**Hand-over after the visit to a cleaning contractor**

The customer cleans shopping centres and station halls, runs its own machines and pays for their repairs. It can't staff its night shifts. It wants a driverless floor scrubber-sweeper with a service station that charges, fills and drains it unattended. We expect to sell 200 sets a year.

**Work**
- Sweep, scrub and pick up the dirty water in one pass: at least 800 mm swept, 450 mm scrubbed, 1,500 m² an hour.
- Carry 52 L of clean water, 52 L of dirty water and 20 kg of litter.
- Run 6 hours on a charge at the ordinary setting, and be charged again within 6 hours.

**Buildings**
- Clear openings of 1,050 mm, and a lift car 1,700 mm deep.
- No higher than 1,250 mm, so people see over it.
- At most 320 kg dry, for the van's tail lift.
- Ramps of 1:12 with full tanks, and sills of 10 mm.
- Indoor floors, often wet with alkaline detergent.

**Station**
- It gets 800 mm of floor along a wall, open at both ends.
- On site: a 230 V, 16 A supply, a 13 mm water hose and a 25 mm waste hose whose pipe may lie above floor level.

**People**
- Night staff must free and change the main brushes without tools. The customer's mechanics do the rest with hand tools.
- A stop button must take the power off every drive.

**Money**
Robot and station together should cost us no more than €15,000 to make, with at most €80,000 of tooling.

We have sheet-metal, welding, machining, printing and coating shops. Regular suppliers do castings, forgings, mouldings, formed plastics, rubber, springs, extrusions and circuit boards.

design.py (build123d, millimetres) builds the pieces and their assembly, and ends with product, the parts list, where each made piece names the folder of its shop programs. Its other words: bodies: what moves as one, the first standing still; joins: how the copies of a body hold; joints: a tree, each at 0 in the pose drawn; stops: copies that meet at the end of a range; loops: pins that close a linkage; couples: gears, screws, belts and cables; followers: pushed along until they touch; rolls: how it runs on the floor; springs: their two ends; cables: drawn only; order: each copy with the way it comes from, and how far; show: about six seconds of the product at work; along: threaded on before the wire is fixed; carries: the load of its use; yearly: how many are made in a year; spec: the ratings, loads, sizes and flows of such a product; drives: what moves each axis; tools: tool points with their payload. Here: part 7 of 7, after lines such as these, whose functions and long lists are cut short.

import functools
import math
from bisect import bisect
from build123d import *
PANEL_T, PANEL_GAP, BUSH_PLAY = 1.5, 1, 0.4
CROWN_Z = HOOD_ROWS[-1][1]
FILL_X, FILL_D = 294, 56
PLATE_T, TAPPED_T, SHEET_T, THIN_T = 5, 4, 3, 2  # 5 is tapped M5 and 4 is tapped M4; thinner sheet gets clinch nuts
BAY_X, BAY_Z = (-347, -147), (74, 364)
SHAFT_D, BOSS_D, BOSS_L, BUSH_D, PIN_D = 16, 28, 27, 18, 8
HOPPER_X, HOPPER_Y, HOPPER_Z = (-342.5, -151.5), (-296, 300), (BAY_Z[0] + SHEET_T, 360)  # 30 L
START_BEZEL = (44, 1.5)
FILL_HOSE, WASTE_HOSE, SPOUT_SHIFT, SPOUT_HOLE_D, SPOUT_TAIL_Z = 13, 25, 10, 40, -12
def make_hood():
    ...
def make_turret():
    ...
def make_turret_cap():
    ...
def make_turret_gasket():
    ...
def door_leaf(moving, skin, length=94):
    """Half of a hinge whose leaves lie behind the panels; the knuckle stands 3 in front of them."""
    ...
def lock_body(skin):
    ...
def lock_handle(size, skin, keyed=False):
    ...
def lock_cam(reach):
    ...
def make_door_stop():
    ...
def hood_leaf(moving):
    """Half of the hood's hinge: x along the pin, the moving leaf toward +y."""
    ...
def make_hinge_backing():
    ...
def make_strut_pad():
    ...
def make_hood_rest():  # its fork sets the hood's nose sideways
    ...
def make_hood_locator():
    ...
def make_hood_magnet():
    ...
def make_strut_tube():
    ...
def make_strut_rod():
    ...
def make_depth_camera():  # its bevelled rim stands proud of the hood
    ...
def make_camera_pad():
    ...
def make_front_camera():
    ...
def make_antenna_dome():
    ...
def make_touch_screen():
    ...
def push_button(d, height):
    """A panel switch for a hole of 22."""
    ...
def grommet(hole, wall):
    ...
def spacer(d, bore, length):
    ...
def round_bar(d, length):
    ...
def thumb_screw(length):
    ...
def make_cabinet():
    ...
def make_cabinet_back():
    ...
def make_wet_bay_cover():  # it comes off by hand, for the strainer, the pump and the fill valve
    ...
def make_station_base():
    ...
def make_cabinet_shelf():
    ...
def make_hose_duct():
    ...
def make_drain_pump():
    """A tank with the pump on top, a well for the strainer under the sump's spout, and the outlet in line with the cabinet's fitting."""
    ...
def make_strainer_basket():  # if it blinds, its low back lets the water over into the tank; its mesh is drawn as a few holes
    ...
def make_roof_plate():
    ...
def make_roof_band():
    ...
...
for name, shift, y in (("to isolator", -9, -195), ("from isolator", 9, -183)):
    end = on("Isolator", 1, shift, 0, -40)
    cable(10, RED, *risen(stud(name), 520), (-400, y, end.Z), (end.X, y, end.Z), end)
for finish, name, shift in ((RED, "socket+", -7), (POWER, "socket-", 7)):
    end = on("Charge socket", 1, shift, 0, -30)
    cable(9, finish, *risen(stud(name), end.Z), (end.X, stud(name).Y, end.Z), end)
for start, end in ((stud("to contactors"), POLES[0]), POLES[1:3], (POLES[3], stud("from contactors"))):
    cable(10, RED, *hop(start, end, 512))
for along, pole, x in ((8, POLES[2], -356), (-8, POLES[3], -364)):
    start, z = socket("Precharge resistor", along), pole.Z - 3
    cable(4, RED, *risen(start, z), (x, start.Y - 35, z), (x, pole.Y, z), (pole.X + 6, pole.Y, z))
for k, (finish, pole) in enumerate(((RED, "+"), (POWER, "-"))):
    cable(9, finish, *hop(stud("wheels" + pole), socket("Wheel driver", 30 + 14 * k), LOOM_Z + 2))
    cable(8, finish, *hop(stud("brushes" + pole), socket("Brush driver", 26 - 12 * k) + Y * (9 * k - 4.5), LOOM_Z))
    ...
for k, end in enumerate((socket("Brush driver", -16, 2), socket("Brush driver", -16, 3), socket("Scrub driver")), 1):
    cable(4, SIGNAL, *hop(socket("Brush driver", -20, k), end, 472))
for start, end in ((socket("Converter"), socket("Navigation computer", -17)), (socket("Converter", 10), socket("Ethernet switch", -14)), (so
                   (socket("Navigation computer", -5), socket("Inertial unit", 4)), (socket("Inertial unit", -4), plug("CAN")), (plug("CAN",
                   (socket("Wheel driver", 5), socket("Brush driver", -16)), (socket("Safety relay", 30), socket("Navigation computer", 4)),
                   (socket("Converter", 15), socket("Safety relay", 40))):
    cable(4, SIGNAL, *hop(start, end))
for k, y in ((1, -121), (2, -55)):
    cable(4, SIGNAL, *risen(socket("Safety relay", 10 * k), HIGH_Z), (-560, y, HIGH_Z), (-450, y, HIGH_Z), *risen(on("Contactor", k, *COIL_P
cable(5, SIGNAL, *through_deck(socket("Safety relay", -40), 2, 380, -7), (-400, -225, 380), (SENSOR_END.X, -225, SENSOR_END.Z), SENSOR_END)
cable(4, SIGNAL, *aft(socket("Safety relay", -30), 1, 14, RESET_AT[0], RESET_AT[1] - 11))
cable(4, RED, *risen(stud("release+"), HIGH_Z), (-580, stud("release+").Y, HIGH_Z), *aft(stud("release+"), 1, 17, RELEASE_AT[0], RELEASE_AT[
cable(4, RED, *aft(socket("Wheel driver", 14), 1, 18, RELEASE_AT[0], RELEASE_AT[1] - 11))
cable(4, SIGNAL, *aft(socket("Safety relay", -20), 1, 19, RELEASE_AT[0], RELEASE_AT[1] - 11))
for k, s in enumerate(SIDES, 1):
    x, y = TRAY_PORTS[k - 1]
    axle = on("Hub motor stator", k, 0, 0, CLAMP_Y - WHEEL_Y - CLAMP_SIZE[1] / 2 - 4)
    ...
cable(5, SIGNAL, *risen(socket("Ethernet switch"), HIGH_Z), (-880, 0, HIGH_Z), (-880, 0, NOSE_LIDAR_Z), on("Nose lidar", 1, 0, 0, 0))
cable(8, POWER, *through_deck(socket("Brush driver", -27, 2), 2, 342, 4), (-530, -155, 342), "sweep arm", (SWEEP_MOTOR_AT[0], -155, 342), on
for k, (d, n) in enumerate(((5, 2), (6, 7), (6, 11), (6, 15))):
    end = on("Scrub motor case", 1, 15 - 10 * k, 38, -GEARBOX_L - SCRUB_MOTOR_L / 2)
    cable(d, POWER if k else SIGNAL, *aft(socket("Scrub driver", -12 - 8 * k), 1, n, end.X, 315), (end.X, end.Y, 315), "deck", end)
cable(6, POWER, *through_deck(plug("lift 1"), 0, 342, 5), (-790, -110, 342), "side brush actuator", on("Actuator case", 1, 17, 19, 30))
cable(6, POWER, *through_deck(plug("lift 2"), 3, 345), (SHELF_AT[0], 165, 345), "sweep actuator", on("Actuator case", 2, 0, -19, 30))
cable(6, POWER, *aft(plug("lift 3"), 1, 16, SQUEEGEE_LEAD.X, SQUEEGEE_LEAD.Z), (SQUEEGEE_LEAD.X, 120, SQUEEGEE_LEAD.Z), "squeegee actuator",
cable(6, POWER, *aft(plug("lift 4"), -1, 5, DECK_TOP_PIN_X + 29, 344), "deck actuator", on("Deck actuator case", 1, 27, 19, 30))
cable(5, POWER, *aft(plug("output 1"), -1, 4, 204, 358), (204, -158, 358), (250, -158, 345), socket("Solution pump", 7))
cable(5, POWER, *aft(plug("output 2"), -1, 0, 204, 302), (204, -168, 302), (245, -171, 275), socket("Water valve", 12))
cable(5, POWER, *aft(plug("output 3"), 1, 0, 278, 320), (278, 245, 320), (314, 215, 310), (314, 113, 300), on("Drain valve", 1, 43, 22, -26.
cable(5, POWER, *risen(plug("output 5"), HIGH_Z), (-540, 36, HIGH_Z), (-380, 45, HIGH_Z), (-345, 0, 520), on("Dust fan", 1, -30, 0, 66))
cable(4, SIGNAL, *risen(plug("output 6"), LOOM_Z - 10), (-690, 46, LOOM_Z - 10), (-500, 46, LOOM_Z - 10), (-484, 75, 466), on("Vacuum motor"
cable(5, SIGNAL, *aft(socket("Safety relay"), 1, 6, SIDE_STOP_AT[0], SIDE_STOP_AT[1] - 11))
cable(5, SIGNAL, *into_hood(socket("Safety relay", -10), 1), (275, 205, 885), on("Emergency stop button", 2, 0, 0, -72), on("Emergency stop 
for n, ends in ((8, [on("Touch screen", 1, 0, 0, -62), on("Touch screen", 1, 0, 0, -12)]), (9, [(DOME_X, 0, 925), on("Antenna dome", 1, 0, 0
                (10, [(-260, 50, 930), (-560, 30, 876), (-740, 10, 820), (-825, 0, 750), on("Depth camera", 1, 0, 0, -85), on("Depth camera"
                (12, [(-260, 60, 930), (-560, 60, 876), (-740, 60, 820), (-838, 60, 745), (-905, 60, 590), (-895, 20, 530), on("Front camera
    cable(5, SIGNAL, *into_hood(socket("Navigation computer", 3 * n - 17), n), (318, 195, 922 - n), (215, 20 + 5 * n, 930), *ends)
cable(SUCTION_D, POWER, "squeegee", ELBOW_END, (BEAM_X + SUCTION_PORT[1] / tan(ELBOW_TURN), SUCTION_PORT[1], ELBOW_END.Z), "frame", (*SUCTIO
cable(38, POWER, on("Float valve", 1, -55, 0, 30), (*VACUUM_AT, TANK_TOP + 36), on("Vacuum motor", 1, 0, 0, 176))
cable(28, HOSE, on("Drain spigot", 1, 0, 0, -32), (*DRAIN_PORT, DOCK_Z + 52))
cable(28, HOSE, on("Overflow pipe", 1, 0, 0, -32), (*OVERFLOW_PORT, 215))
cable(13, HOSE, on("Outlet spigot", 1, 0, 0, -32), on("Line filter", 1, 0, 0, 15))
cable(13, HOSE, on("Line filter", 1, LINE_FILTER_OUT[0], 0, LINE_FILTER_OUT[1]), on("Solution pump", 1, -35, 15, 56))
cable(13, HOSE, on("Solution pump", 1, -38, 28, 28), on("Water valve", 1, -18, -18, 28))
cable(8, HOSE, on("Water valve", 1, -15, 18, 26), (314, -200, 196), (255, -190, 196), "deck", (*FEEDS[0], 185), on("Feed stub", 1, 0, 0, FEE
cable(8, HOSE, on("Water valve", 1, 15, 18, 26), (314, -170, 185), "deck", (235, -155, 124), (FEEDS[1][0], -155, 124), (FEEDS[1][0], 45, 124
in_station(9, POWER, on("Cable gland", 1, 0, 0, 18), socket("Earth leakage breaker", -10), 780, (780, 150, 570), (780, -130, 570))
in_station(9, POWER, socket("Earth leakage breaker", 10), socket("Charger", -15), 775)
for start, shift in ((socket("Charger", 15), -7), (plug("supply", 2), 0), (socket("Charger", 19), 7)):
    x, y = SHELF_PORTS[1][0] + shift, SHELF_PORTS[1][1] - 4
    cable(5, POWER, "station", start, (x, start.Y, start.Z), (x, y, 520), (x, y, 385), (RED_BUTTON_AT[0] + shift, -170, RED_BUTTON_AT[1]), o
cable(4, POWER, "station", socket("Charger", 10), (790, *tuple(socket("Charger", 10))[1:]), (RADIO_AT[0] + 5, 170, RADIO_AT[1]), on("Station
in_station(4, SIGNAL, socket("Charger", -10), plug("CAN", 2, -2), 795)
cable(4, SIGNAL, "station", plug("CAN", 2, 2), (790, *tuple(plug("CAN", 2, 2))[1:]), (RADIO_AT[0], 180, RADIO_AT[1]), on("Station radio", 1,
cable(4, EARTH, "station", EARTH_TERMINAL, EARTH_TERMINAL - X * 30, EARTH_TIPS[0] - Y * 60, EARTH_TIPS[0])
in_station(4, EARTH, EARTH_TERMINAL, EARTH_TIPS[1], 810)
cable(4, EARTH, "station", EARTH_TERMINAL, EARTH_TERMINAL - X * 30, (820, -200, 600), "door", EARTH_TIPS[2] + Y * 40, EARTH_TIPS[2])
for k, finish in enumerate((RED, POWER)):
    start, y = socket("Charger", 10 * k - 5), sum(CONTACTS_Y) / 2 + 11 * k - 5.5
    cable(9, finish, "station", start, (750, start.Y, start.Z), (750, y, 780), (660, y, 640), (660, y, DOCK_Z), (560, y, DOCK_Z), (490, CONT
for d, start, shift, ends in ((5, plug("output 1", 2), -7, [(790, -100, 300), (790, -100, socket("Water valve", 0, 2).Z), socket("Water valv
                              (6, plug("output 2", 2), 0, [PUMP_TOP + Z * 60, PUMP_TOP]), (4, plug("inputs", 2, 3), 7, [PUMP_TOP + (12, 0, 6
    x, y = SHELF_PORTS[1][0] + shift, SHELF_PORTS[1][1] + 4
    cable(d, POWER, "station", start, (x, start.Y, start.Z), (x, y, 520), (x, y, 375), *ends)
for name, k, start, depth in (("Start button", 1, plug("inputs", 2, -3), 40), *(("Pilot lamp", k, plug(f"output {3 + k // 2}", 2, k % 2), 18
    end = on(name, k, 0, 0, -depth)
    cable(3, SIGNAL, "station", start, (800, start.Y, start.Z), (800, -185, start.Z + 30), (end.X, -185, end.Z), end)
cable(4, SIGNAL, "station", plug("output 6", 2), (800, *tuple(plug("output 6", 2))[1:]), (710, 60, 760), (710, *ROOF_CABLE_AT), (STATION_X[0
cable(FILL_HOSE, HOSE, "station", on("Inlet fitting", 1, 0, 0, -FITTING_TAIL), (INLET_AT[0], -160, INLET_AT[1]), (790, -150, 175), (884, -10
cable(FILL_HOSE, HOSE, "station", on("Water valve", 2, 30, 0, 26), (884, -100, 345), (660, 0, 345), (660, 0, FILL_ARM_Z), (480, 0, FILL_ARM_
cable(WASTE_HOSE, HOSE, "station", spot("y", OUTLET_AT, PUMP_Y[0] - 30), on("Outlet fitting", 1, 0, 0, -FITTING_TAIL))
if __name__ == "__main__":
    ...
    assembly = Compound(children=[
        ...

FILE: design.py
        *copies("Hatch lock handle", lock_handle((36, 20), PANEL_T)),  # Hatch lock handle
        *copies("Hatch lock cam", lock_cam(LOCK_REACH["Hatch"])),  # Hatch lock cam
        *copies("Door hinge base", door_leaf(False, THIN_T)),  # Door hinge base
        *copies("Door hinge leaf", door_leaf(True, THIN_T)),  # Door hinge leaf
        *copies("Door lock body", lock_body(THIN_T)),  # Door lock body
        *copies("Door lock handle", lock_handle((20, 104), THIN_T, True)),  # Door lock handle
        *copies("Door lock cam", lock_cam(LOCK_REACH["Door"])),  # Door lock cam
        *copies("Cam screw"),  # Cam screw
        *copies("Door stop", make_door_stop()),  # Door stop
        *copies("Hood", make_hood()),  # Hood
        *copies("Turret", make_turret()),  # Turret
        *copies("Turret gasket", make_turret_gasket()),  # Turret gasket
        *copies("Turret cap", make_turret_cap()),  # Turret cap
        *copies("Antenna dome", make_antenna_dome()),  # Antenna dome
        *copies("Touch screen", make_touch_screen()),  # Touch screen
        *copies("Depth camera", make_depth_camera()),  # Depth camera
        *copies("Front camera", make_front_camera()),  # Front camera
        *copies("Strut pad", make_strut_pad()),  # Strut pad
        *copies("Camera pad", make_camera_pad()),  # Camera pad
        *copies("Depth camera screw"),  # Depth camera screw
        *copies("Hood locator", make_hood_locator()),  # Hood locator
        *copies("Hood rest", make_hood_rest()),  # Hood rest
        *copies("Hood magnet", make_hood_magnet()),  # Hood magnet
        *copies("Hood hinge base", hood_leaf(False)),  # Hood hinge base
        *copies("Hood hinge leaf", hood_leaf(True)),  # Hood hinge leaf
        *copies("Hinge backing", make_hinge_backing()),  # Hinge backing
        *copies("Hinge leaf screw"),  # Hinge leaf screw
        *copies("Hinge base screw"),  # Hinge base screw
        *copies("Strut tube", make_strut_tube()),  # Strut tube
        *copies("Strut rod", make_strut_rod()),  # Strut rod
        *copies("Strut screw", shoulder_screw(PIN_D, 20, 6, 11)),  # Strut screw
        *copies("Cabinet", make_cabinet()),  # Cabinet
        *copies("Station base", make_station_base()),  # Station base
        *copies("Roof plate", make_roof_plate()),  # Roof plate
        *copies("Roof band", make_roof_band()),  # Roof band
        *copies("Fill arm", make_fill_arm()),  # Fill arm
        *copies("Arm doubler", make_arm_doubler()),  # Arm doubler
        *copies("Sump wall", make_sump_wall()),  # Sump wall
        *copies("Sump floor", make_sump_floor()),  # Sump floor
        *copies("Sump back", make_sump_back()),  # Sump back
        *copies("Sump spigot", make_sump_spigot()),  # Sump spigot
        *copies("Cabinet shelf", make_cabinet_shelf()),  # Cabinet shelf
        *copies("Hose duct", make_hose_duct()),  # Hose duct
        *copies("Shelf grommet", grommet(32, PANEL_T)),  # Shelf grommet
        *copies("Drain pump", make_drain_pump()),  # Drain pump
        *copies("Strainer basket", make_strainer_basket()),  # Strainer basket
        *copies("Pump screw"),  # Pump screw
        *copies("Arm cap", make_arm_cap()),  # Arm cap
        *copies("Fill spout", make_fill_spout()),  # Fill spout
        *copies("Spout screw"),  # Spout screw
        *copies("Roof light", make_roof_light()),  # Roof light
        *copies("Docking target", make_docking_target()),  # Docking target
        *copies("Head cover", make_head_cover()),  # Head cover
        *copies("Head back", make_head_back()),  # Head back
        *copies("Head face", make_head_face()),  # Head face
        *copies("Drain chute", make_drain_chute()),  # Drain chute
        *copies("Dock contact", make_dock_contact()),  # Dock contact
        *copies("Cabinet grommet", grommet(32, THIN_T)),  # Cabinet grommet
        *copies("Dock doubler", make_dock_doubler()),  # Dock doubler
        *copies("Doubler screw"),  # Doubler screw
        *copies("Head screw"),  # Head screw
        *copies("Sump stud", round_bar(5, 16)),  # Sump stud
        *copies("Sump nut"),  # Sump nut
        *copies("Cabinet back", make_cabinet_back()),  # Cabinet back
        *copies("Back screw"),  # Back screw
        *copies("Wet bay cover", make_wet_bay_cover()),  # Wet bay cover
        *copies("Cover thumb screw", thumb_screw(10)),  # Cover thumb screw
        *copies("Button bezel", spacer(START_BEZEL[0], 22.2, START_BEZEL[1])),  # Button bezel
        *copies("Start button", push_button(24, 6)),  # Start button
        *copies("Station stop button", push_button(24, 9)),  # Station stop button
        *copies("Pilot lamp", make_pilot_lamp()),  # Pilot lamp
        *copies("Inlet fitting", pipe_fitting(22, 54, 72, FILL_HOSE)),  # Inlet fitting
        *copies("Outlet fitting", pipe_fitting(36, 72, 66, WASTE_HOSE)),  # Outlet fitting
        *copies("Station radio", make_station_radio()),  # Station radio
        *copies("Cable gland", make_cable_gland()),  # Cable gland
        *copies("Panel nut M36", panel_nut(36)),  # Panel nut M36
        *copies("Panel nut M22", panel_nut(22)),  # Panel nut M22
        *copies("Panel nut M18", panel_nut(18)),  # Panel nut M18
        *copies("Panel nut M16", panel_nut(16)),  # Panel nut M16
        *copies("Panel nut M20", panel_nut(20)),  # Panel nut M20
        *copies("Panel nut M8", panel_nut(8)),  # Panel nut M8
        *copies("Levelling foot", make_levelling_foot()),  # Levelling foot
        *copies("Foot pad", make_foot_pad()),  # Foot pad
        *copies("Foot nut"),  # Foot nut
        *copies("Earth stud", make_earth_stud()),  # Earth stud
        *copies("Earth nut"),  # Earth nut
        *copies("Clinch nut M4"),  # Clinch nut M4
        *copies("Clinch nut M5"),  # Clinch nut M5
    ])

WORK = {**{brush: 1080 for brush in BRUSHES}, **{roller: 2160 for roller in SPINDLES}}

product = {
    "name": "Commercial floor scrubber-sweeper robot with service station",
    "yearly": 200,
    "pieces": PIECES, "bodies": BODIES, "joins": JOINS, "joints": JOINTS, "loops": LOOPS, "couples": COUPLES, "stops": STOPS, "drives": DRIVES, "followers": FOLLOWERS, "springs": DECK_SPRINGS,
    "rolls": {"along": [-1, 0, 0], "wheels": [["left wheel", "Tyre-1"], ["right wheel", "Tyre-2"], ["caster wheel", "Caster wheel-1"]]},
    "order": ORDER, "cables": CABLES,
    "show": [{"move": {f"{name} lift": stroke for name, stroke in STROKES.items()}, "seconds": 1},
             {"move": {"roll": 300, "undock": 300}, "seconds": 1},
             {"move": {f"{name} lift": 0 for name in STROKES}, "light": True, "seconds": 1},
             {"move": {"roll": 900, "undock": 900, "squeegee swing": 12, **WORK}, "seconds": 3, "steady": True}],
    "tools": [{"on": copy, "at": at, "payload_kg": kg} for copy, at, kg in (("Clean tank-1", TANKS[0].position, 52), ("Waste tank-1", TANKS[1].position, 52), ("Hopper tray-1", (sum(BAY_X) / 2, 0, sum(HOPPER_Z) / 2), 20))],
    "carries": [{"on": ["Clean tank-1"], "newtons": 520}, {"on": ["Waste tank-1"], "newtons": 520}, {"on": ["Hopper tray-1"], "newtons": 200}],
    "spec": {"grams": 307000 + 50000,
             # The mean draw at the ordinary setting: scrub roller at 200 N 240 W, vacuum turned down to 200 W, driving 150 W, brushes and fan 130 W, electronics, brakes and pump 120 W.
             # At 450 N and full vacuum it is 1.45 kW and a charge lasts 4.9 h; all drives at their rating take 2.1 kW
             "volts": 24, "watts": 840, "run_hours": 6,
             "flows": [{"of": "water", "bar": 0.05, "in": (FILL_X, 0, CROWN_Z - 20), "out": on("Outlet spigot", 1, 0, 0, -28), "bore": 6},
                       {"of": "water", "bar": 0.05, "in": on("Standpipe", 1, 0, 0, -28), "out": on("Drain spigot", 1, 0, 0, -28), "bore": 20}]},
}
